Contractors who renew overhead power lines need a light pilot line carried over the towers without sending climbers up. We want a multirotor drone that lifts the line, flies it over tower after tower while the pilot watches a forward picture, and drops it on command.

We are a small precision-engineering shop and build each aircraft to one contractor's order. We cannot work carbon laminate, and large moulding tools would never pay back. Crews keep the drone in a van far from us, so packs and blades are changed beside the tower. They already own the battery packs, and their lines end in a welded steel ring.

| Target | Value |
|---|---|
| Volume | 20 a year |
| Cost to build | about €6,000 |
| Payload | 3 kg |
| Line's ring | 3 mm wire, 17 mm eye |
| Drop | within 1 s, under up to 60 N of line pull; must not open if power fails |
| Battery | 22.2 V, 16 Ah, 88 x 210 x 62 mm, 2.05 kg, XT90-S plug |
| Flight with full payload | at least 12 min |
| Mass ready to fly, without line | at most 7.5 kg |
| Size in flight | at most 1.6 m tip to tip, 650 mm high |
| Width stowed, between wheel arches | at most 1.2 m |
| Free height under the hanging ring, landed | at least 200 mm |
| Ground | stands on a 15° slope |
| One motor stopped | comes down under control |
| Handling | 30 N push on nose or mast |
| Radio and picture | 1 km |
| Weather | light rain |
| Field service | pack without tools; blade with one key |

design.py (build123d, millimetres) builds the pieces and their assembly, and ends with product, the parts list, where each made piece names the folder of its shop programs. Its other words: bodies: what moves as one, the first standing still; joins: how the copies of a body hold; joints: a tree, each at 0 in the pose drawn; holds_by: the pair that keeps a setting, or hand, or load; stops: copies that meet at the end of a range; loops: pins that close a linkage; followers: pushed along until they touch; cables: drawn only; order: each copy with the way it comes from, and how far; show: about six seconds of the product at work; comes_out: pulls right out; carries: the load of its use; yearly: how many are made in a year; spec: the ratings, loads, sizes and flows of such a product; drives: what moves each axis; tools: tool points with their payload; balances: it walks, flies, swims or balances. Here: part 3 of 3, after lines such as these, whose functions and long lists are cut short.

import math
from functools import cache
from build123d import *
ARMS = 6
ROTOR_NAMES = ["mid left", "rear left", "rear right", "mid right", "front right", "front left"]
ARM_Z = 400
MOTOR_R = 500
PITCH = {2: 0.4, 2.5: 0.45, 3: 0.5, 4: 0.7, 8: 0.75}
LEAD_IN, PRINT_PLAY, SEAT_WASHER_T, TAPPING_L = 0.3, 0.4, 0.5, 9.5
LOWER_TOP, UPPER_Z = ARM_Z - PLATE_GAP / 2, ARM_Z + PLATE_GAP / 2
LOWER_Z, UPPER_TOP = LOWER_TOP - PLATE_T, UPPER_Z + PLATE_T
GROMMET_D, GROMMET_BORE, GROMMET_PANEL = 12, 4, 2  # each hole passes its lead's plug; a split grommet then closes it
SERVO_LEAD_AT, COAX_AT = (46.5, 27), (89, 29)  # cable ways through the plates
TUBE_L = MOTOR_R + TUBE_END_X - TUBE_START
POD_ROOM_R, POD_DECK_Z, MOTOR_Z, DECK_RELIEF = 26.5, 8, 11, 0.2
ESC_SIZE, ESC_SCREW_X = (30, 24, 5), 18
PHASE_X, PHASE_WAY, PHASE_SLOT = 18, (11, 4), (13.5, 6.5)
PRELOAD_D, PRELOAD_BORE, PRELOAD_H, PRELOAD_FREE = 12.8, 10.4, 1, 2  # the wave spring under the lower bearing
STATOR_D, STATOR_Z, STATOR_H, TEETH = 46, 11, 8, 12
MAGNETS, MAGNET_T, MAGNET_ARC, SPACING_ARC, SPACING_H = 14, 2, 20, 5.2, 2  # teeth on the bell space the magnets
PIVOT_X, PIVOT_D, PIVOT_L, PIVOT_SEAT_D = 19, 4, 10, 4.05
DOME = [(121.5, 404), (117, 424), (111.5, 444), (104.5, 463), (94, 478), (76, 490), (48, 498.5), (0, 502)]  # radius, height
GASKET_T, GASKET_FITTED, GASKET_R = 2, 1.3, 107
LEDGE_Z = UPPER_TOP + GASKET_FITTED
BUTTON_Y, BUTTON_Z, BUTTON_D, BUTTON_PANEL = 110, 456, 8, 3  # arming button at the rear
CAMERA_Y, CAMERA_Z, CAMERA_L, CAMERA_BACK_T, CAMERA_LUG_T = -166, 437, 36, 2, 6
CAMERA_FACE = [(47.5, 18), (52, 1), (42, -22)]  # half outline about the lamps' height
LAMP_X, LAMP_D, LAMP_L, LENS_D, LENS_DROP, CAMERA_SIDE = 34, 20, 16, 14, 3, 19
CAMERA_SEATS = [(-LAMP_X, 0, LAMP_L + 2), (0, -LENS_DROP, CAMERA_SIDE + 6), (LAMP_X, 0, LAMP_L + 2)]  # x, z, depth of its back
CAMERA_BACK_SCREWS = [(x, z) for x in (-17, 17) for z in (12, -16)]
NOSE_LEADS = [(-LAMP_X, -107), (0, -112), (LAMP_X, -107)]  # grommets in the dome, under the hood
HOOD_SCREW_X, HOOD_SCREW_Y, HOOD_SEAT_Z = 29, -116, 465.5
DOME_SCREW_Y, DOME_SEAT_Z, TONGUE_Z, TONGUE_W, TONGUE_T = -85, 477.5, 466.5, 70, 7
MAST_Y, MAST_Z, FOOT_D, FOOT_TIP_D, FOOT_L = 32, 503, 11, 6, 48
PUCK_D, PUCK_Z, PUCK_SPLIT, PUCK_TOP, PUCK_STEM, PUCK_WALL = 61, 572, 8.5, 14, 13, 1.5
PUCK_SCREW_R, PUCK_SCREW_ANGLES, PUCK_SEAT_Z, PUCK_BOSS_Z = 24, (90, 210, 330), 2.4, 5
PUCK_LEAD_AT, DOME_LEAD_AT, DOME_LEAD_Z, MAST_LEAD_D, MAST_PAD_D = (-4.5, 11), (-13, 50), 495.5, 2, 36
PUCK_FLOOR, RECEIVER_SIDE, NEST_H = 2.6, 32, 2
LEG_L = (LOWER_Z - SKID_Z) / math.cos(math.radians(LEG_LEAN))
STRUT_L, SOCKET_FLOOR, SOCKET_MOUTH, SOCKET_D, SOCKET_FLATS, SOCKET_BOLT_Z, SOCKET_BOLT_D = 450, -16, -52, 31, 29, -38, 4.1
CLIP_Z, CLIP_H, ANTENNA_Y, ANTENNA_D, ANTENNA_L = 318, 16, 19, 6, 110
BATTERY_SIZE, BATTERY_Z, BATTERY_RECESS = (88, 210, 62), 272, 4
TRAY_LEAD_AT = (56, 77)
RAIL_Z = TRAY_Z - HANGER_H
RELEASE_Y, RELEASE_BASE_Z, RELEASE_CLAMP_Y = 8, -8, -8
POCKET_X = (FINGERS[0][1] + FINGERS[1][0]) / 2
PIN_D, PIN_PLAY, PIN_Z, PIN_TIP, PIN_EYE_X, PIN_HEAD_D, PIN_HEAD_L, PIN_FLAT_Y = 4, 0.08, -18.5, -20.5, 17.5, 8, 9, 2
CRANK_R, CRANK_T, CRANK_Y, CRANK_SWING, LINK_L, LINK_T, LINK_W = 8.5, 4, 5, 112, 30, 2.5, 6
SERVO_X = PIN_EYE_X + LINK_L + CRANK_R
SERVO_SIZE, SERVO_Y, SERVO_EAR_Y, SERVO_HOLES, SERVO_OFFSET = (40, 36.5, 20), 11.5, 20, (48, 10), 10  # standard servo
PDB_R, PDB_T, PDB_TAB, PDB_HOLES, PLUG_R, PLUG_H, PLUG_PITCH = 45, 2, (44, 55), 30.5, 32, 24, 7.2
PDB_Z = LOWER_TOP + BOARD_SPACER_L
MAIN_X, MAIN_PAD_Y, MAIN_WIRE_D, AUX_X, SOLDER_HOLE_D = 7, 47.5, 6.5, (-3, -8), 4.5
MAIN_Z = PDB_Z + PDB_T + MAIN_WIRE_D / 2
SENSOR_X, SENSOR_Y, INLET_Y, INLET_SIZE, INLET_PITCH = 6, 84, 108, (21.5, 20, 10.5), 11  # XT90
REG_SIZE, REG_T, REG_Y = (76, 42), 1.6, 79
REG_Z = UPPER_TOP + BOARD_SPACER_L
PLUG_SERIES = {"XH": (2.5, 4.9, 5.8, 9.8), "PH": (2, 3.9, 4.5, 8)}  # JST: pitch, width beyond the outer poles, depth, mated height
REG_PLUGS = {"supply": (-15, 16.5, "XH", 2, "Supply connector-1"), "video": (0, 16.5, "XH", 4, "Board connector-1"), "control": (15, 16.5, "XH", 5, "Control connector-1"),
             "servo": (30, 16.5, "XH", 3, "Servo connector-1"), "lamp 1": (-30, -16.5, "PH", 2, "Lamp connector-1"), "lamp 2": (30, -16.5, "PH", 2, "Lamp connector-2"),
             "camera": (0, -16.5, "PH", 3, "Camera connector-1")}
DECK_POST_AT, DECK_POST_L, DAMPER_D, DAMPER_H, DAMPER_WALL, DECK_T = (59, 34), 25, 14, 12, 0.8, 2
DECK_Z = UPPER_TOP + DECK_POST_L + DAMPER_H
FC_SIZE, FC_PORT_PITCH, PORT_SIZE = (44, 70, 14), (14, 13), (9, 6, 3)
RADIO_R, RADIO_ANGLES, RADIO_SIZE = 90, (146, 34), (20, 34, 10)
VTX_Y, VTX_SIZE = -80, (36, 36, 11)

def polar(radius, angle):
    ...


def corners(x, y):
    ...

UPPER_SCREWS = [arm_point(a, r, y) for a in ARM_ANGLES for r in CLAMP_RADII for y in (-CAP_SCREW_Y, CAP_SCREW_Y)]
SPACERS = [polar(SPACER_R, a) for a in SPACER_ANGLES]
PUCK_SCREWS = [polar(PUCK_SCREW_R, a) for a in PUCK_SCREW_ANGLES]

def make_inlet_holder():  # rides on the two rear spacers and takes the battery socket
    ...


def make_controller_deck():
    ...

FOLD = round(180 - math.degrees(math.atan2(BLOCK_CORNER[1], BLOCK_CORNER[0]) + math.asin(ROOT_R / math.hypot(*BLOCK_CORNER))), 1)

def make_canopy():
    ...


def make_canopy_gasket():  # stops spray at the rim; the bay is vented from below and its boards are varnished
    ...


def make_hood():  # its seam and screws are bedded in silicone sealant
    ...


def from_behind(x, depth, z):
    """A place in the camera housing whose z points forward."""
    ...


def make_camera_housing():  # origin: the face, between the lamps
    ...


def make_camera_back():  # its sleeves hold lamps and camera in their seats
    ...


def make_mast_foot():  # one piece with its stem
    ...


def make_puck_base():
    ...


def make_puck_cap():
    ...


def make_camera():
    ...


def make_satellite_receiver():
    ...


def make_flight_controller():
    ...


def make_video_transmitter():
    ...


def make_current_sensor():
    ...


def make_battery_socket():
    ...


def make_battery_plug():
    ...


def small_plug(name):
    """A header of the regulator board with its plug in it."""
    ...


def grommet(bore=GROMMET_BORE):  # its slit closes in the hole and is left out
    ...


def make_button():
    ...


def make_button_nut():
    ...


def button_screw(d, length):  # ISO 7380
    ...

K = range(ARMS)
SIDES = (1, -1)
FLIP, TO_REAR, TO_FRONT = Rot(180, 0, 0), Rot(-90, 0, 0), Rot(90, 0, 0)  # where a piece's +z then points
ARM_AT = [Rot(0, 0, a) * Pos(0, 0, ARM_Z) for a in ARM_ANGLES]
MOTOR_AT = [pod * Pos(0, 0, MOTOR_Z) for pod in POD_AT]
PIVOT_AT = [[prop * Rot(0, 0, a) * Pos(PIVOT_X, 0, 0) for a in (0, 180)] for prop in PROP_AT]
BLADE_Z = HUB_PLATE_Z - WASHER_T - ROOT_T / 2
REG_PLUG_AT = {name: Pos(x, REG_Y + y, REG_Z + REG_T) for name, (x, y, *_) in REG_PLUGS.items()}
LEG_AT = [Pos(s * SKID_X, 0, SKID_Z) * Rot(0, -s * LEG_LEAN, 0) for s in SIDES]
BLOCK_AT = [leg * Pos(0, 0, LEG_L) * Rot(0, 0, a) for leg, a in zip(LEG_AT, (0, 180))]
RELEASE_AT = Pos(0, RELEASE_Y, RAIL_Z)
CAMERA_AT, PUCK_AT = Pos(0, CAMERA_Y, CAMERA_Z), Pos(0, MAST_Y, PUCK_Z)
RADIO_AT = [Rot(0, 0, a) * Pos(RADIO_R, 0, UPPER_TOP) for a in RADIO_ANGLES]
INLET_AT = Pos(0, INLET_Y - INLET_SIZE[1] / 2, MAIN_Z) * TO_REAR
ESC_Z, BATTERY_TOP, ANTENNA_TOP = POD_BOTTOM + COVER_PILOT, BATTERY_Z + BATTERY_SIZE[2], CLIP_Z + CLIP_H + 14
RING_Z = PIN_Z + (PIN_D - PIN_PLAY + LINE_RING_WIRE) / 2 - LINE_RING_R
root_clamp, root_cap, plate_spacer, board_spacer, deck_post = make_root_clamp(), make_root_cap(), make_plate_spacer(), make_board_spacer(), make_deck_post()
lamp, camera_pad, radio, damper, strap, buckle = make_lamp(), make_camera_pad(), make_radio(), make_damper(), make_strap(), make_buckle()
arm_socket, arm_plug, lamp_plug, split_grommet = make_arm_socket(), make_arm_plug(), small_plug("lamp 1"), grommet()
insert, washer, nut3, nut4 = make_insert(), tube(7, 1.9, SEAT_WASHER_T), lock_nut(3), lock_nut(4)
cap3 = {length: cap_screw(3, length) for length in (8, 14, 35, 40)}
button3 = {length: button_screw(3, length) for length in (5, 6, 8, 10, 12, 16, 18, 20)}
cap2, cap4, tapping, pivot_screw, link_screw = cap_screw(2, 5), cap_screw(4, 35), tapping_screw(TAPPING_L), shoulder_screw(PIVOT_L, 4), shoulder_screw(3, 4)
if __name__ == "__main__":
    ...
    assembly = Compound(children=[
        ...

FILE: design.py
        REG_PLUG_AT["servo"] * small_plug("servo"),  # Servo connector-1
        REG_PLUG_AT["camera"] * small_plug("camera"),  # Camera connector-1
        *[REG_PLUG_AT[name] * lamp_plug for name in ("lamp 1", "lamp 2")],  # Lamp connector
        Pos(0, 0, LOWER_TOP) * make_inlet_holder(),  # Inlet holder-1
        INLET_AT * make_battery_socket(),  # Battery socket-1
        INLET_AT * make_battery_plug(),  # Battery plug-1
        Pos(SENSOR_X, SENSOR_Y, LOWER_TOP) * make_current_sensor(),  # Current sensor-1
        *[Pos(x, y, UPPER_TOP) * deck_post for x, y in corners(*DECK_POST_AT)],  # Deck post
        *[Pos(x, y, UPPER_Z) * FLIP * button3[8] for x, y in corners(*DECK_POST_AT)],  # Deck post screw
        *[Pos(x, y, UPPER_TOP + DECK_POST_L) * damper for x, y in corners(*DECK_POST_AT)],  # Damper
        Pos(0, 0, DECK_Z) * make_controller_deck(),  # Controller deck-1
        *[Pos(x, y, DECK_Z + DECK_T) * button3[6] for x, y in corners(*DECK_POST_AT)],  # Deck screw
        Pos(0, 0, DECK_Z + DECK_T) * make_flight_controller(),  # Flight controller-1
        RADIO_AT[0] * radio,  # Control receiver-1
        RADIO_AT[1] * radio,  # Telemetry radio-1
        Pos(0, VTX_Y, UPPER_TOP) * make_video_transmitter(),  # Video transmitter-1
        Pos(0, 0, UPPER_TOP) * make_canopy_gasket(),  # Canopy gasket-1
        Pos() * make_canopy(),  # Canopy-1
        *[Pos(x, y, LEDGE_Z) * FLIP * insert for x, y in SPACERS],  # Canopy insert
        *[Pos(x, y, LOWER_Z) * FLIP * washer for x, y in SPACERS],  # Canopy washer
        *[Pos(x, y, LOWER_Z - SEAT_WASHER_T) * FLIP * cap3[40] for x, y in SPACERS],  # Canopy screw
        Pos(*DOME_LEAD_AT, DOME_LEAD_Z) * grommet(MAST_LEAD_D),  # Canopy grommet-1
        *[Pos(x, y + GROMMET_PANEL / 2, CAMERA_Z) * TO_FRONT * split_grommet for x, y in NOSE_LEADS],  # Nose grommet
        Pos(0, BUTTON_Y, BUTTON_Z) * TO_REAR * make_button(),  # Arming button-1
        Pos(0, BUTTON_Y - BUTTON_PANEL, BUTTON_Z) * TO_FRONT * make_button_nut(),  # Button nut-1
        Pos() * make_hood(),  # Hood-1
        *[Pos(s * HOOD_SCREW_X, y, z) * insert for y, z in ((DOME_SCREW_Y, TONGUE_Z), (HOOD_SCREW_Y, CAMERA_Z + CAMERA_FACE[0][1])) for s in SIDES],  # Nose insert
        *[Pos(s * HOOD_SCREW_X, y, z) * button3[16] for y, z in ((DOME_SCREW_Y, DOME_SEAT_Z), (HOOD_SCREW_Y, HOOD_SEAT_Z)) for s in SIDES],  # Nose screw
        CAMERA_AT * make_camera_housing(),  # Camera housing-1
        CAMERA_AT * make_camera_back(),  # Camera back-1
        *[CAMERA_AT * from_behind(x, depth + GASKET_FITTED, z) * camera_pad for x, z, depth in CAMERA_SEATS],  # Camera pad
        *[CAMERA_AT * Pos(x, CAMERA_L + CAMERA_BACK_T, z) * TO_REAR * tapping for x, z in CAMERA_BACK_SCREWS],  # Camera back screw
        CAMERA_AT * Pos(0, 6, -LENS_DROP) * TO_REAR * make_camera(),  # Camera-1
        *[CAMERA_AT * Pos(s * LAMP_X, 2, 0) * TO_REAR * lamp for s in SIDES],  # Lamp
        Pos(0, MAST_Y, MAST_Z) * make_mast_foot(),  # Mast foot-1
        Pos(0, MAST_Y, DOME[-1][1] - 7) * FLIP * button_screw(4, 16),  # Mast screw-1
        PUCK_AT * make_puck_base(),  # Puck base-1
        PUCK_AT * make_puck_cap(),  # Puck cap-1
        PUCK_AT * Pos(0, 0, PUCK_FLOOR) * make_satellite_receiver(),  # Satellite receiver-1
        *[PUCK_AT * Pos(x, y, PUCK_SEAT_Z) * FLIP * tapping for x, y in PUCK_SCREWS],  # Puck screw
    ])


# ---------------------------------------------------------------- product
def of(name, k, each=1):
    """The copies of a piece in unit k, which has so many of them."""
    return [f"{name}-{k * each + i + 1}" for i in range(each)]


def one(name, k=0):
    return f"{name}-{k + 1}"


def first(name, count):
    return of(name, 0, count)


def point(place, *local):
    return [round(v, 3) for v in (place * Pos(*local)).position]


def way(place, *local):
    return [round(v, 5) for v in (place * Pos(*local)).position - place.position]


def blades(k):
    return of("Blade CW" if k % 2 else "Blade CCW", k // 2, 2)


def made(name, material, finish, **more):
    return {name: {"folder": name.lower().replace(" ", "_"), "material": material, "finish": finish, **more}}


def bought(name, what, finish=None, grams=None, **more):
    return {name: {"bought": what, **({"finish": finish} if finish else {}), **({"grams": grams} if grams else {}), **more}}


def thread(d, z0, z1, male=False, at=(0, 0)):
    return {"male": male, "d": d, "pitch": PITCH[d], "from": [*at, z0], "to": [*at, z1]}


def lead(d, colour, *path):
    """A cable on the frame along straight runs, with round bends between them."""
    path, through = [Vector(*p) for p in path], []
    runs = [(b - a).normalized() for a, b in zip(path, path[1:])]
    stations = [(path[0], runs[0])]
    for corner, before, after in zip(path[1:], runs, runs[1:]):
        half, radius = math.radians(before.get_angle(after)) / 2, 3.2 * d if before.dot(after) < 0.9 else 12 * d
        reach, inward = radius * math.tan(half), (after - before).normalized()
        middle = [(corner + inward * radius * (1 / math.cos(half) - 1), (before + after).normalized())] * (half > 0.4)
        stations += [(corner - before * reach, before), *middle, (corner + after * reach, after)]
    for at, heading in stations + [(path[-1], runs[-1])]:
        if not through or (at - Vector(*through[-1][1])).length > 0.6:
            through.append(["frame", [round(v, 2) for v in at], [round(v, 3) for v in heading]])
    return {"d": d, "finish": f"{colour} rubber", "through": through}


def cores(d, colours, *path):
    """A flat lead: its cores side by side, across all of its runs as far as can be."""
    runs = [(Vector(*b) - Vector(*a)).normalized() for a, b in zip(path, path[1:])]
    across = min((Vector(*polar(1, a)) for a in (0, 45, 90, 135)), key=lambda v: round(max(abs(v.dot(run)) for run in runs), 1))
    return [lead(d, colour, *(tuple(Vector(*p) + across * (d + 0.05) * (k - (len(colours) - 1) / 2)) for p in path)) for k, colour in enumerate(colours)]


def put(copies, direction=None, travel=20, **more):
    return {"put": [copies] if isinstance(copies, str) else copies, **({"from": list(direction), "travel": travel} if direction else {}), **more}


def group(name, *steps):
    return {"group": name, "steps": list(steps)}


UP, DOWN, FRONT, REAR = (0, 0, 1), (0, 0, -1), (0, -1, 0), (0, 1, 0)
AL, AL_HARD, NYLON = "aluminium 6061-T6", "aluminium 7075-T6", "PA12"
BLACK, CARBON, GREY, BRIGHT = "black plastic", "#262628 plastic", "#a9a9ab paint", "aluminium"
ANODISED = "black anodised"
TWO_CORE, THREE_CORE, FOUR_CORE, FIVE_CORE = (("black", "red", "white", "yellow", "blue")[:n] for n in (2, 3, 4, 5))
STATOR, SERVO = "wound motor stator 46 x 8, 12 slots, 340 rpm/V, 22.2 V 30 A", "waterproof standard servo 6 V 2.5 A, 2 N m, 25T spline"
PACK, STRAP = "lithium polymer battery 6S 22.2 V 16 Ah 15C in a case, with protection and thermistor", "battery strap 12 x 380 with buckle"
CARBON_TUBE = "roll-wrapped carbon tube 25 x 23 with twill face, cut to {:g} and drilled by its supplier"
BLADE = "18 inch folding propeller blade, {}, carbon-filled nylon with steel-bushed eye, sold in balanced pairs, 7500 rpm"
GROMMET = f"split rubber grommet {{}} x {GROMMET_D} for {GROMMET_PANEL} mm"
FC_TOP, PLUG_TOP = DECK_Z + DECK_T + FC_SIZE[2] + PORT_SIZE[2], {series: REG_Z + REG_T + size[3] for series, size in PLUG_SERIES.items()}
UNDER_DECK, OVER_FC, SIGNAL_R, LOOP_R = PLUG_TOP["XH"] + 9, FC_TOP + 10, 53, 54.5


def into_fc(i, j, rise=0):
    x, y = i * FC_PORT_PITCH[0], j * FC_PORT_PITCH[1]
    return (x, y, OVER_FC + rise), (x, y, FC_TOP)


def into_regulator(name, height=UNDER_DECK, shift=0):
    x, y, series, _, _ = REG_PLUGS[name]
    return (x + shift, REG_Y + y, height), (x + shift, REG_Y + y, PLUG_TOP[series])


def arm_leads(k):
    arm, motor, esc_x, plug_top = ARM_AT[k], MOTOR_AT[k], MOTOR_R - ESC_SIZE[0] / 2, PDB_Z + PDB_T + PLUG_H - ARM_Z
    port = [(1, 0), (1, 2), (-1, 2), (-1, 0), (-1, -2), (1, -2)][k]
    esc_top = ESC_Z + ESC_SIZE[2] + 1 - MOTOR_Z
    power = [lead(3.5, colour, *(point(arm, r, y, z) for r, z in ((PLUG_R, plug_top), (PLUG_R, plug_top + 13), (LOOP_R, plug_top + 13), (LOOP_R, -3.5), (esc_x, -3.5))))
             for colour, y in (("red", PLUG_PITCH / 2), ("black", -PLUG_PITCH / 2))]
    signal = lead(2, "white", point(arm, esc_x, 0, 1.5), point(arm, SIGNAL_R, 0, 1.5), point(arm, SIGNAL_R, 0, OVER_FC - ARM_Z), *into_fc(*port))
    phases = [lead(2.4, colour, *(point(motor, x, y, z) for x, z in ((PHASE_X - 4, esc_top), (PHASE_X - 4, esc_top + 3), (PHASE_X, -5), (PHASE_X, STATOR_Z - 3))))
              for colour, y in (("red", -3), ("black", 0), ("blue", 3))]
    return [*power, signal, *phases]


def radio_leads(radio, leg, s, colours):
    x, y, z = s * COAX_AT[0], COAX_AT[1], UPPER_TOP + 8
    port = point(radio, 0, 0, RADIO_SIZE[2] + PORT_SIZE[2])
    return [lead(2, "black", point(radio, 0, -s * RADIO_SIZE[1] / 2, 8), (x, y, z), (x, y, LOWER_Z - 25), point(leg, 0, ANTENNA_Y, LEG_L - 70), point(leg, 0, ANTENNA_Y, ANTENNA_TOP)),
            *cores(1, colours, port, (*port[:2], UNDER_DECK), (s * 40, 42, OVER_FC + 2), *into_fc(s, 1, 2))]


def saddle_steps(k):
    return [step for n, pin in ((2 * k, "Arm dowel"), (2 * k + 1, "Clamp dowel"))
            for step in (group(f"saddle {n + 1}", put(one("Root clamp", n)), put(one(pin, k), DOWN)), put(f"@saddle {n + 1}", UP))]


def arm_steps(k):
    """Each arm is laid on its dowel and bolted down before the next one comes."""
    outward = way(ARM_AT[k], 1, 0, 0)
    bearings = list(zip(of("Bearing outer ring", k, 2), of("Bearing inner ring", k, 2)))
    nuts = [put(of(name, k - 1 - k // 3, 4), DOWN) for name in ("Clamp nut washer", "Clamp nut")] if k % 3 else []
    return [
        # the glued rotor is balanced to G6.3 with epoxy putty inside the bell's rim; the putty is left out
        group(f"rotor {k + 1}", put(one("Bell", k)), put(one("Motor shaft", k), UP, 30), put(one("Rotor ring", k), DOWN), put(of("Rotor magnet", k, MAGNETS), DOWN)),
        group(f"motor {k + 1}", put(one("Motor base", k)), put(list(bearings[0]), DOWN, 25), put(one("Shaft sleeve", k), DOWN), put(list(bearings[1]), DOWN),
              put([one("Motor stator", k), one("Motor winding", k)], UP), put(f"@rotor {k + 1}", UP, 30), put(one("Shaft washer", k), DOWN), put(one("Shaft screw", k), DOWN)),
        group(f"cover {k + 1}", put(one("Pod cover", k)), put(one("Speed controller", k), UP), put(of("Speed controller screw", k, 2), UP)),
        group(f"arm {k + 1}", put(one("Pod", k)), put(of("Pod insert", k, 4), UP), put(one("Motor mount", k), DOWN, 30), put(one("Bearing wave washer", k), UP),
              put(f"@motor {k + 1}", UP), put(of("Motor screw", k, 4), DOWN, 35),
              put(one("Arm tube", k), [-v for v in outward], 55), put(f"@cover {k + 1}", DOWN, 25), put(of("Cover screw", k, 3), DOWN),
              put(one("Pod cap", k), UP), put(of("Pod clamp screw", k, 4), UP), put(one("Pod locking screw", k), UP)),
        put(f"@arm {k + 1}", UP, 50), put(of("Root cap", k, 2), UP), put(of("Clamp bolt", k, 4), UP, 40), *nuts]


def leg_steps(k):
    along, bolt = way(LEG_AT[k], 0, 0, 1), way(BLOCK_AT[k], 0, 1, 0)
    return [group(f"leg {k + 1}", put(one("Tee", k)), put(one("Skid", k), FRONT, 460), put(one("Front skid cap", k), FRONT, 30), put(one("Rear skid cap", k), REAR, 30),
                  put(one("Strut", k), along, 40), put(one("Antenna clip", k), way(LEG_AT[k], SIDES[k] * 0.5, 0.866, 0)), put(one("Antenna", k), along, 120),
                  put(one("Leg block", k), along, 40), put(one("Leg bolt", k), bolt, 40), put(one("Leg nut", k), [-v for v in bolt])),
            put(f"@leg {k + 1}", DOWN, 30), put(of("Leg block screw", k, 2), UP)]

def propeller_steps(k):
    washers = of("Blade washer", k, 4)
    return [group(f"propeller {k + 1}", put(one("Hub yoke", k)), put(of("Blade wave washer", k, 2), UP), put(washers[:2], UP), put(blades(k), UP), put(washers[2:], UP),
                  put(one("Hub plate", k), UP), put(of("Blade screw", k, 2), UP)),
            put(f"@propeller {k + 1}", UP), put(of("Hub screw", k, 2), UP)]


REG_CONNECTORS = [plug[-1] for plug in REG_PLUGS.values()]
ROTORS = [f"{name} rotor" for name in ROTOR_NAMES]
BLADES = [[f"{name} blade {j}" for j in (1, 2)] for name in ROTOR_NAMES]
SPIN = {rotor: -1 if k % 2 else 1 for k, rotor in enumerate(ROTORS)}
CRANK_AXIS, CRANK_PIN, PIN_EYE = (point(RELEASE_AT, x, CRANK_Y, PIN_Z) for x in (SERVO_X, SERVO_X - CRANK_R, PIN_EYE_X))
PIN_STROKE = CRANK_R * (1 - math.cos(math.radians(CRANK_SWING))) + LINK_L - math.sqrt(LINK_L ** 2 - (CRANK_R * math.sin(math.radians(CRANK_SWING))) ** 2)
LINE_PULL, ROTOR_THRUST, PIN_FRICTION = 60, 32, 0.5  # the pin rubs in the ring and in its fingers; its polymer bushes run dry

product = {
    "name": "Cable-stringing hexacopter",
    "yearly": 20,
    "pieces": {
        **made("Lower plate", AL_HARD, ANODISED), **made("Upper plate", AL_HARD, ANODISED), **made("Controller deck", AL_HARD, ANODISED),
        **made("Root clamp", AL, ANODISED), **made("Root cap", AL, ANODISED), **made("Plate spacer", AL, ANODISED), **made("Board spacer", AL, BRIGHT), **made("Deck post", AL, ANODISED),
        **made("Pod", NYLON, BLACK), **made("Pod cap", NYLON, "dark grey plastic"), **made("Pod cover", AL, ANODISED),
        **made("Motor base", AL, BRIGHT), **made("Motor mount", AL, BRIGHT), **made("Shaft sleeve", AL, BRIGHT), **made("Bell", AL, BRIGHT),
        **made("Rotor ring", "mild steel S235", "black paint"), **made("Motor shaft", "stainless steel 420", "stainless steel"),
        **made("Hub yoke", AL_HARD, ANODISED), **made("Hub plate", AL_HARD, ANODISED), **made("Blade washer", "acetal (POM)", "white plastic"),
        **made("Leg block", AL, ANODISED), **made("Tee", NYLON, BLACK), **made("Skid", AL, BRIGHT), **made("Antenna clip", NYLON, "#f2801e plastic"),
        **made("Front skid cap", "rubber EPDM", "#f2801e plastic", folder="skid_cap"), **made("Rear skid cap", "rubber EPDM", "#5c5a58 plastic", folder="skid_cap"),
        **made("Tray", "aluminium 5052-H32", BRIGHT), **made("Battery pad", "rubber EPDM", "black rubber"), **made("Post foot", AL, BRIGHT), **made("Tray post", AL, ANODISED),
        **made("Rail", AL, ANODISED), **made("Rail hanger", AL, ANODISED), **made("Rail cap", AL, ANODISED),
        **made("Release body", AL, ANODISED), **made("Release crank", AL_HARD, ANODISED), **made("Release link", "acetal (POM)", BLACK),
        **made("Release pin", "stainless steel 303", "stainless steel"),
        **made("Distribution board", "FR4", "green plastic"), **made("Regulator board", "FR4", "green plastic"), **made("Inlet holder", NYLON, BLACK),
        **made("Canopy", NYLON, GREY), **made("Canopy gasket", "foam", "black rubber"), **made("Hood", NYLON, GREY),
        **made("Camera housing", NYLON, BLACK), **made("Camera back", NYLON, BLACK), **made("Camera pad", "foam", "black rubber"),
        **made("Mast foot", AL, BRIGHT), **made("Puck base", NYLON, BLACK), **made("Puck cap", NYLON, "#e8e6e2 plastic"),
        **bought("Arm tube", CARBON_TUBE.format(TUBE_L), CARBON, 47, material="carbon fibre"), **bought("Strut", CARBON_TUBE.format(STRUT_L), CARBON, 53, material="carbon fibre"),
        **bought("Blade CCW", BLADE.format("anticlockwise"), "#98989a plastic", 14, material="carbon fibre"), **bought("Blade CW", BLADE.format("clockwise"), "#98989a plastic", 14, material="carbon fibre"),
        # stator, battery and strap are each one rigid or sewn unit, drawn as two pieces by their materials
        **bought("Motor stator", STATOR, "#4c8a3c paint", 47, material="electrical steel M270-35A"), **bought("Motor winding", STATOR, "copper", 36, material="copper"),
        **bought("Rotor magnet", "neodymium arc magnet N45SH, 9 x 8 x 2", "nickel", 1),
        **bought("Bearing outer ring", "BEARING 695"), **bought("Bearing inner ring", "BEARING 695"),
        **bought("Bearing wave washer", f"bearing preload wave washer {PRELOAD_BORE} x {PRELOAD_D}, {PRELOAD_FREE} free, 30 N at {PRELOAD_H}", "steel", 0.1),
        **bought("Release bush", "polymer sleeve bearing 4 x 5.5 x 4", "#4a4a4c plastic", 0.1, material="acetal (POM)"),
        **bought("Speed controller", "sensorless brushless speed controller 6S 25 V 40 A, coated", "#1c4f9c plastic", 30),
        **bought("Servo case", SERVO, BLACK, 58), **bought("Servo output", SERVO, "steel", 4, threads=[thread(3, 0.3, 7.5)]),
        **bought("Line ring", "welded stainless ring 3 x 17", "stainless steel", 3.5, material="stainless steel 316"),
        **bought("Battery", PACK, "#232323 plastic", 2045), **bought("Battery gauge", PACK, "#c4c4c4 plastic", 5),
        **bought("Battery strap", STRAP, "#3a3a3a plastic", 6, material="fabric"), **bought("Strap buckle", STRAP, "stainless steel", 4),
        **bought("Battery socket", "XT90-S anti-spark socket, 25 V 90 A, 180 A peak", "#e8c020 plastic", 8),
        **bought("Battery plug", "XT90-S anti-spark plug, 25 V 90 A, 180 A peak", "#e8c020 plastic", 11),
        **bought("Arm socket", "XT60 board socket, 30 A, 60 A peak", "#e8c020 plastic", 3.5), **bought("Arm plug", "XT60 plug, 30 A, 60 A peak", "#e8c020 plastic", 3.5),
        **{piece[:-2]: {"bought": f"JST {series} {poles}-pole header with its plug, {3 if series == 'XH' else 2} A", "finish": "white plastic", "grams": 1} for _, _, series, poles, piece in REG_PLUGS.values()},
        **bought("Current sensor", "Hall ring current sensor 200 A, 5 V", "#1c4f9c plastic", 12),
        **bought("Flight controller", "flight controller 5 V 3 W with gyroscopes, accelerometers and barometer", "#d8d8d8 plastic", 55),
        # 4 x 0.35 N/mm under 85 g rings at 20 Hz, a third of the rotors' speed in hover
        **bought("Damper", "hollow silicone damping ball 14 x 12, 0.35 N/mm, M3 male and female", "black rubber", 2, threads=[thread(3, 0, -6, True), thread(3, DAMPER_H, DAMPER_H - 5)]),
        **bought("Control receiver", "2.4 GHz control receiver 5 V 0.3 W", BLACK, 10), **bought("Telemetry radio", "915 MHz telemetry radio 5 V 0.5 W", "#1c4f9c plastic", 14),
        **bought("Video transmitter", "5.8 GHz video transmitter 12 V 3 W with heat sink", "#b02020 paint", 26), **bought("Antenna", "whip antenna 6 x 110", BLACK, 8),
        **bought("Satellite receiver", "satellite receiver module with compass, 5 V 0.3 W", "#c8b890 plastic", 22),
        **bought("Camera", "video camera 19 x 19, 12 V 1 W", "#101014 plastic", 9), **bought("Lamp", "LED spot lamp 20 mm with lens and driver, 12 V 2 W", "#ddd8dc plastic", 10),
        **bought("Arming button", "sealed push button switch 8 mm, 24 V 1 A", "#b02020 plastic", 4, threads=[thread(BUTTON_D, 0, -12, True)]),
        **bought("Button nut", "panel nut M8 x 0.75", "stainless steel", 1, threads=[thread(BUTTON_D, 0, 2.5)]),
        **{name: {"bought": GROMMET.format(MAST_LEAD_D if name == "Canopy grommet" else GROMMET_BORE), "finish": "black rubber", "grams": 0.5, "material": "rubber"}
           for name in ("Plate grommet", "Tray grommet", "Nose grommet", "Canopy grommet")},
        **bought("Blade screw", "low-head shoulder screw 4 x 10, M3, with locking patch", "stainless steel", 1.6, threads=[thread(3, -PIVOT_L, -PIVOT_L - 4, True)]),
        **bought("Link screw", "low-head shoulder screw 4 x 3, M3, with locking patch", "stainless steel", 0.9, threads=[thread(3, -3, -7, True)]),
        **{name: {"bought": size, "finish": finish} for size, finish, names in (
            ("ISO4762 M2x5", "stainless steel", ["Speed controller screw"]),
            ("ISO4762 M3x8", "stainless steel", ["Servo screw", "Post screw", "Leg block screw"]),
            ("ISO4762 M3x14", "black stainless steel", ["Release clamp screw"]),
            ("ISO4762 M3x35", "black stainless steel", ["Clamp bolt"]),
            ("ISO4762 M3x40", "black stainless steel", ["Canopy screw"]),
            ("ISO4762 M4x35", "stainless steel", ["Leg bolt"]),
            ("ISO7380 M3x5", "stainless steel", ["Board screw"]),
            ("ISO7380 M3x6", "stainless steel", ["Shaft screw", "Crank screw", "Deck screw", "Board spacer screw"]),
            ("ISO7380 M3x8", "stainless steel", ["Deck post screw", "Upper plate screw"]),
            ("ISO7380 M3x10", "stainless steel", ["Motor screw"]),
            ("ISO7380 M3x12", "stainless steel", ["Tray screw", "Pod clamp screw"]),
            ("ISO7380 M3x16", "black stainless steel", ["Nose screw"]),
            ("ISO7380 M3x18", "black stainless steel", ["Hub screw"]),
            ("ISO7380 M3x20", "stainless steel", ["Hanger screw"]),
            ("ISO7380 M4x16", "stainless steel", ["Mast screw"]),
            ("TAPPING 2.2x9.5", "black stainless steel", ["Pod locking screw", "Cover screw", "Camera back screw", "Puck screw"]),
            ("ISO10511 M3", "stainless steel", ["Clamp nut"]),
            ("ISO10511 M4", "stainless steel", ["Leg nut"]),
            ("ISO7089 M3", "stainless steel", ["Shaft washer", "Crank washer", "Upper plate washer", "Canopy washer", "Clamp nut washer"]),
            ("DIN137 M4", "stainless steel", ["Blade wave washer"]),
            ("ISO2338 3x8", "stainless steel", ["Arm dowel"]),
            ("ISO2338 3x4", "stainless steel", ["Clamp dowel"]),
            ("INSERT M3x5", "brass", ["Pod insert", "Canopy insert", "Nose insert"])) for name in names},
    },
    "bodies": {
        "frame": ["Lower plate-1"],
        **{ROTORS[k]: [one(name, k) for name in ("Bell", "Rotor ring", "Motor shaft", "Shaft sleeve", "Shaft washer", "Shaft screw", "Hub yoke", "Hub plate")]
           + of("Rotor magnet", k, MAGNETS) + of("Bearing inner ring", k, 2) + of("Hub screw", k, 2) + of("Blade screw", k, 2) + of("Blade washer", k, 4) + of("Blade wave washer", k, 2) for k in K},
        **{body: [blade] for k in K for body, blade in zip(BLADES[k], blades(k))},
        "crank": ["Release crank-1", "Servo output-1", "Crank washer-1", "Crank screw-1", "Link screw-1"],
        "link": ["Release link-1"],
        "pin": ["Release pin-1", "Link screw-2"],
        "line": ["Line ring-1"],
    },
    "joins": [  # the knurled inserts are melted in, not pressed cold
        *[[name, one("Pod", k), "press"] for k in K for name in of("Pod insert", k, 4)],
        *[[name, one("Rotor ring", k), "glue"] for k in K for name in of("Rotor magnet", k, MAGNETS) + [one("Bell", k)]],
        *[[one(a, k), one(b, k), how] for k in K for a, b, how in (("Motor stator", "Motor base", "glue"), ("Motor shaft", "Bell", "press"), ("Motor mount", "Pod", "glue"))],
        *[[one("Bearing outer ring", 2 * k), one("Motor base", k), "press"] for k in K],
        *[[one(pin, k), one("Root clamp", 2 * k + n), "press"] for k in K for n, pin in enumerate(("Arm dowel", "Clamp dowel"))],
        *[[name, "Release body-1", "press"] for name in first("Release bush", 2)],
        # the connectors' pins, which the solder holds in the boards' holes, are left out
        *[[one("Arm socket", k), "Distribution board-1", "solder"] for k in K],
        *[[name, "Regulator board-1", "solder"] for name in REG_CONNECTORS],
        *[[one(a, k), one(b, k), how] for k in (0, 1) for a, b, how in (("Strut", "Tee", "glue"), ("Skid", "Tee", "glue"), ("Front skid cap", "Skid", "press"), ("Rear skid cap", "Skid", "press"),
                                                                         ("Antenna clip", "Strut", "glue"), ("Antenna", "Antenna clip", "glue"))],
        *[[name, one("Rail", k), "clamp"] for k in (0, 1) for name in of("Rail hanger", k, 2) + of("Rail cap", k, 2) + [one("Rail cap", 4 + k), "Release body-1"]],
        *[[name, held, "tie"] for name in first("Battery strap", 2) for held in ("Battery-1", "Tray-1")],  # drawn tight through their buckles
        *[[name, "Canopy-1", "press"] for name in first("Canopy insert", len(SPACERS))],
        *[[one("Nose insert", k), "Hood-1" if k < 2 else "Camera housing-1", "press"] for k in range(4)],
        *[[one("Plate grommet", k), "Lower plate-1" if k < 3 else "Upper plate-1", "snap"] for k in range(5)],
        ["Tray grommet-1", "Tray-1", "snap"], *[[name, "Canopy-1", "snap"] for name in ["Canopy grommet-1", *first("Nose grommet", len(NOSE_LEADS))]],
        *[[name, "Camera back-1", "glue"] for name in first("Camera pad", len(CAMERA_SEATS))],
        # plugs are held by their contacts' spring, and pull out by hand
        ["Battery plug-1", "Battery socket-1", "press"], *[[one("Arm plug", k), one("Arm socket", k), "press"] for k in K],
        # sensor, radios and controller stand on adhesive pads that peel off
        *[[one(a), one(b), "glue"] for a, b in (("Battery gauge", "Battery"), ("Battery pad", "Tray"), ("Battery socket", "Inlet holder"), ("Current sensor", "Lower plate"), ("Flight controller", "Controller deck"),
                                                ("Control receiver", "Upper plate"), ("Telemetry radio", "Upper plate"), ("Video transmitter", "Upper plate"),
                                                ("Mast foot", "Puck base"), ("Satellite receiver", "Puck base"))],
    ],
    "joints": [
        *[{"name": ROTORS[k], "type": "hinge", "on": "frame", "moves": ROTORS[k], "at": point(MOTOR_AT[k], 0, 0, STATOR_Z), "axis": UP} for k in K],
        *[{"name": BLADES[k][j], "type": "hinge", "on": ROTORS[k], "moves": BLADES[k][j], "at": point(PIVOT_AT[k][j], 0, 0, BLADE_Z), "axis": UP, "range": [-FOLD, FOLD],
           "holds_by": [of("Blade washer", k, 4)[2 + j], blades(k)[j]]} for k in K for j in (0, 1)],
        {"name": "release", "type": "hinge", "on": "frame", "moves": "crank", "at": CRANK_AXIS, "axis": FRONT, "range": [0, CRANK_SWING]},
        {"name": "release link", "type": "hinge", "on": "crank", "moves": "link", "at": CRANK_PIN, "axis": FRONT},
        # the crank's sweep ends the pin's stroke; shut, crank and link stand at dead centre
        {"name": "release pin", "type": "slide", "on": "frame", "moves": "pin", "at": point(RELEASE_AT, 0, 0, PIN_Z), "axis": [1, 0, 0], "range": [0, round(PIN_STROKE, 2)]},
        {"name": "line drop", "type": "slide", "on": "frame", "moves": "line", "at": point(RELEASE_AT, POCKET_X, 0, RING_Z), "axis": DOWN, "range": [0, 200], "comes_out": True},
    ],
    "followers": [{"joint": "line drop", "between": ["Line ring-1", "Release pin-1"], "toward": 1}],
    "loops": [{"between": ["link", "pin"], "at": PIN_EYE, "axis": FRONT}],
    "stops": [{"joint": BLADES[k][j], "at": at, "between": [blades(k)[j], one("Hub yoke", k)]} for k in K for j in (0, 1) for at in (-FOLD, FOLD)],
    "drives": [
        # direct drive: 340 rpm/V gives 0.028 N m an ampere, so 0.5 N m at 18 A and 0.8 at 30; 6300 rpm and 32 N under its propeller
        *[{"joint": ROTORS[k], "by": [one("Motor stator", k), one("Rotor ring", k)], "rated": 0.5, "peak": 0.8, "speed": 37800, "brake": False} for k in K],
        {"joint": "release", "by": ["Servo case-1", "Servo output-1"], "rated": 1, "peak": 2, "speed": 300, "brake": False},
    ],
    "tools": [{"on": "Release pin-1", "at": point(RELEASE_AT, POCKET_X, 0, PIN_Z), "payload_kg": 3}],
    "balances": True,
    "carries": [{"on": ["Release pin-1"], "newtons": LINE_PULL}],
    # Supply rails
    #   22.2 V, 35 A in hover, 59 A with full payload and 180 A at most: battery with its own protection, 8 AWG pair, anti-spark plug, current sensor, distribution board
    #   22.2 V, 2 A: distribution board, fused, to the regulator board, which gives
    #   5 V, 1.5 A (flight controller, and from it radios, satellite receiver, sensor), 6 V, 2.5 A (servo) and 12 V, 1 A (video, camera, lamps)
    #   The regulator board also divides the pack's voltage by 11 for the flight controller, which warns at 21.6 V and lands at 21 V, long before the pack cuts off at 18 V.
    # Each motor: three phase wires from the 40 A controller in its pod, fed by a 14 AWG pair from an XT60 socket and commanded by one lead from the flight controller.
    #   The controllers read the rotors' angles from the windings and brake them; there are no encoders or brakes.
    # Servo: one three-core lead from the regulator board, which passes on the flight controller's pulse. Lamps: a two-core lead each, switched on the regulator board.
    # Flight controller to regulator board: ground, 5 V, servo pulse, lamp switch, pack voltage. Telemetry radio: ground, 5 V, transmit, receive. Receiver: ground, 5 V, signal.
    # Camera and video transmitter each have their own plug on the regulator board, which passes the video signal on. Every lead is fitted with its plug on.
    # Leads to canopy, nose and pod covers have slack to lift these off; each is drawn along its shortest way
    # Arming button: an input of the flight controller that cuts all six motor commands. Pulling the battery plug isolates everything.
    "cables": [
        *[cable for k in K for cable in arm_leads(k)],
        *[lead(MAIN_WIRE_D, colour, (x, BATTERY_SIZE[1] / 2, BATTERY_TOP - 20), (x, 158, BATTERY_TOP - 20), (x, 158, MAIN_Z), (x, INLET_Y + INLET_SIZE[1] / 2 + 16, MAIN_Z))
          for colour, x in (("red", INLET_PITCH / 2), ("black", -INLET_PITCH / 2))],
        *[lead(MAIN_WIRE_D, colour, (s * INLET_PITCH / 2, INLET_Y - INLET_SIZE[1] / 2, MAIN_Z), (s * MAIN_X, MAIN_PAD_Y, MAIN_Z)) for colour, s in (("red", 1), ("black", -1))],
        *[lead(1.6, colour, (x, 0, PDB_Z + PDB_T), (x, 0, UNDER_DECK), *into_regulator("supply", shift=dx)) for colour, x, dx in zip(("red", "black"), AUX_X, (1.25, -1.25))],
        *cores(1, THREE_CORE, (MAIN_X, SENSOR_Y - 5, ARM_Z + 4), (MAIN_X, 51, ARM_Z + 4), (MAIN_X, 51, OVER_FC + 3), *into_fc(0, 1, 3)),
        *cores(1.2, FIVE_CORE, *into_regulator("control", UNDER_DECK + 4)[::-1], (12, 58, OVER_FC), *into_fc(0, 2)),
        *cores(1.2, FOUR_CORE, (3, VTX_Y + 10, UPPER_TOP + VTX_SIZE[2]), (3, VTX_Y + 10, UNDER_DECK), *into_regulator("video")),
        *cores(1, THREE_CORE, point(CAMERA_AT, 0, 6 + CAMERA_SIDE, 0), (0, VTX_Y - 10, CAMERA_Z), (-3, -60, UNDER_DECK - 4), *into_regulator("camera", UNDER_DECK - 4)),
        *[core for s, name in ((-1, "lamp 1"), (1, "lamp 2"))
          for core in cores(1.2, TWO_CORE, point(CAMERA_AT, s * LAMP_X, LAMP_L + 2, 0), (s * LAMP_X, VTX_Y, CAMERA_Z), (s * 30, -20, UNDER_DECK), *into_regulator(name))],
        *cores(1.2, THREE_CORE, (TRAY_LEAD_AT[0], RELEASE_Y + SERVO_Y + SERVO_SIZE[1], RAIL_Z + PIN_Z), (*TRAY_LEAD_AT, RAIL_Z + PIN_Z), (*TRAY_LEAD_AT, BATTERY_Z + 15),
             (SERVO_LEAD_AT[0] + 1, 62, BATTERY_Z + 40), (*SERVO_LEAD_AT, LOWER_Z - 22), (*SERVO_LEAD_AT, UNDER_DECK), *into_regulator("servo")),
        *radio_leads(RADIO_AT[1], LEG_AT[0], 1, FOUR_CORE), *radio_leads(RADIO_AT[0], LEG_AT[1], -1, THREE_CORE),
        lead(MAST_LEAD_D, "black", point(PUCK_AT, *PUCK_LEAD_AT, PUCK_FLOOR - PORT_SIZE[2]), point(PUCK_AT, *PUCK_LEAD_AT, -PUCK_STEM), (*DOME_LEAD_AT, MAST_Z + 4), (*DOME_LEAD_AT, OVER_FC + 5), *into_fc(0, 0, 5)),
        *[lead(1.2, colour, (x, BUTTON_Y - 19, BUTTON_Z), (x, 70, BUTTON_Z), (x - 6, 48, OVER_FC + 4), *((px + x, py, pz) for px, py, pz in into_fc(0, -1, 4))) for colour, x in (("red", 2), ("black", -2))],
    ],
    "order": [  # every screw in a metal thread without a lock nut goes in with thread-locking compound
        put("Lower plate-1"), put(first("Plate grommet", 3), UP),
        group("release", put("Release body-1"), put("Release bush-1", (1, 0, 0), 90), put("Release bush-2", (1, 0, 0), 80), put("Line ring-1", DOWN, 30),
              group("pin", put("Release pin-1"), put("Release link-1", REAR), put("Link screw-2", REAR)), put("@pin", (1, 0, 0), 105),
              group("servo", put(["Servo case-1", "Servo output-1"]), put("Release crank-1", FRONT), put("Crank washer-1", FRONT), put("Crank screw-1", FRONT)),
              put("@servo", REAR, 30), put(first("Servo screw", 4), REAR, 40),
              put("Link screw-1", FRONT),
              put(first("Rail", 2), UP), put(of("Rail cap", 2, 2), UP), put(first("Release clamp screw", 4), DOWN, 40)),
        group("tray", put("Tray-1"), put("Tray grommet-1", UP), put("Battery pad-1", UP), put(first("Post foot", 4), UP), put(first("Tray post", 4), UP), put(first("Tray screw", 4), DOWN),
              put(first("Rail hanger", 4), DOWN), put("@release", DOWN, 30), put(first("Rail cap", 4), DOWN, 30), put(first("Hanger screw", 8), UP, 25)),
        group("distribution", put("Distribution board-1"), put(first("Arm socket", ARMS), UP)),
        put(first("Board spacer", 4), UP), put(first("Board spacer screw", 4), DOWN), put("@distribution", UP), put(first("Board screw", 4), UP, 35),
        put("@tray", DOWN, 30), put(first("Post screw", 4), UP), put("Current sensor-1", UP), put(first("Plate spacer", len(SPACERS)), UP),
        group("inlet", put("Inlet holder-1"), put("Battery socket-1", REAR)), put("@inlet", UP, 40),
        *[step for k in (0, 1) for step in leg_steps(k)], *[step for k in K for step in saddle_steps(k)], *[step for k in K for step in arm_steps(k)],
        group("regulator", put("Regulator board-1"), put(REG_CONNECTORS, UP)),
        group("upper plate", put("Upper plate-1"), put(["Plate grommet-4", "Plate grommet-5"], UP), put(first("Deck post", 4), UP), put(first("Deck post screw", 4), DOWN),
              put(of("Board spacer", 1, 4), UP), put(of("Board spacer screw", 1, 4), DOWN)),
        put("@upper plate", UP, 30), put(first("Upper plate washer", len(UPPER_SCREWS)), UP), put(first("Upper plate screw", len(UPPER_SCREWS)), UP),
        put(first("Arm plug", ARMS), UP, 30),
        put("@regulator", UP), put(of("Board screw", 1, 4), UP, 30),
        put(["Control receiver-1", "Telemetry radio-1", "Video transmitter-1"], UP), put(first("Damper", 4), UP),
        put("Controller deck-1", UP), put(first("Deck screw", 4), UP), put("Flight controller-1", UP), put("Canopy gasket-1", UP, 70),
        group("camera", put("Camera housing-1"), put(["Nose insert-3", "Nose insert-4"], UP), put(["Camera-1", "Lamp-1", "Lamp-2"], REAR, 60),
              group("camera back", put("Camera back-1"), put(first("Camera pad", len(CAMERA_SEATS)), FRONT)), put("@camera back", REAR, 40), put(first("Camera back screw", 4), REAR)),
        group("nose", put("Hood-1"), put(first("Nose insert", 2), UP), put("@camera", FRONT, 60), put(["Nose screw-3", "Nose screw-4"], UP)),
        group("mast", put("Puck base-1"), put("Satellite receiver-1", UP), put("Puck cap-1", UP), put(first("Puck screw", 3), DOWN), put("Mast foot-1", DOWN)),
        group("canopy", put("Canopy-1"), put(first("Canopy insert", len(SPACERS)), DOWN), put("Canopy grommet-1", UP), put(first("Nose grommet", len(NOSE_LEADS)), FRONT),
              put("Arming button-1", REAR, 25), put("Button nut-1", FRONT, 25), put("@nose", FRONT, 50), put(first("Nose screw", 2), UP),
              put("@mast", UP), put("Mast screw-1", DOWN)),
        put("@canopy", UP, 90), put(first("Canopy washer", len(SPACERS)), DOWN), put(first("Canopy screw", len(SPACERS)), DOWN, 50),
        *[step for k in K for step in propeller_steps(k)],
        put(["Battery-1", "Battery gauge-1"], path=[[0, 0, 8], [0, -230, 0]]), put(first("Battery strap", 2), in_place="wound"), put(first("Strap buckle", 2), UP), put("Battery plug-1", REAR),
    ],
    "show": [
        {"move": {rotor: 360 * spin for rotor, spin in SPIN.items()}, "seconds": 1},
        {"light": True, "seconds": 0.3},
        {"move": {rotor: 1440 * spin for rotor, spin in SPIN.items()}, "seconds": 1.5, "steady": True},
        {"move": {"release": CRANK_SWING, **{rotor: 2160 * spin for rotor, spin in SPIN.items()}}, "seconds": 1, "steady": True},
        {"move": {rotor: 2880 * spin for rotor, spin in SPIN.items()}, "seconds": 1, "steady": True},
        {"move": {rotor: 3240 * spin for rotor, spin in SPIN.items()}, "seconds": 1},
        {"move": {blade: turn for pair in BLADES for blade, turn in zip(pair, (88, -88))}, "seconds": 0.8},  # folded by hand after the flight
    ],
    "spec": {
        "grams": 6900,
        "volts": 22.2,
        "loads": [{"on": one("Hub yoke", k), "newtons": ROTOR_THRUST, "way": UP} for k in K],
        "work": [{"drive": "release", "by": "motor", "out": "release pin", "travel": 12.5, "newtons": 2 * PIN_FRICTION * LINE_PULL, "rated": 1000}],
    },
}
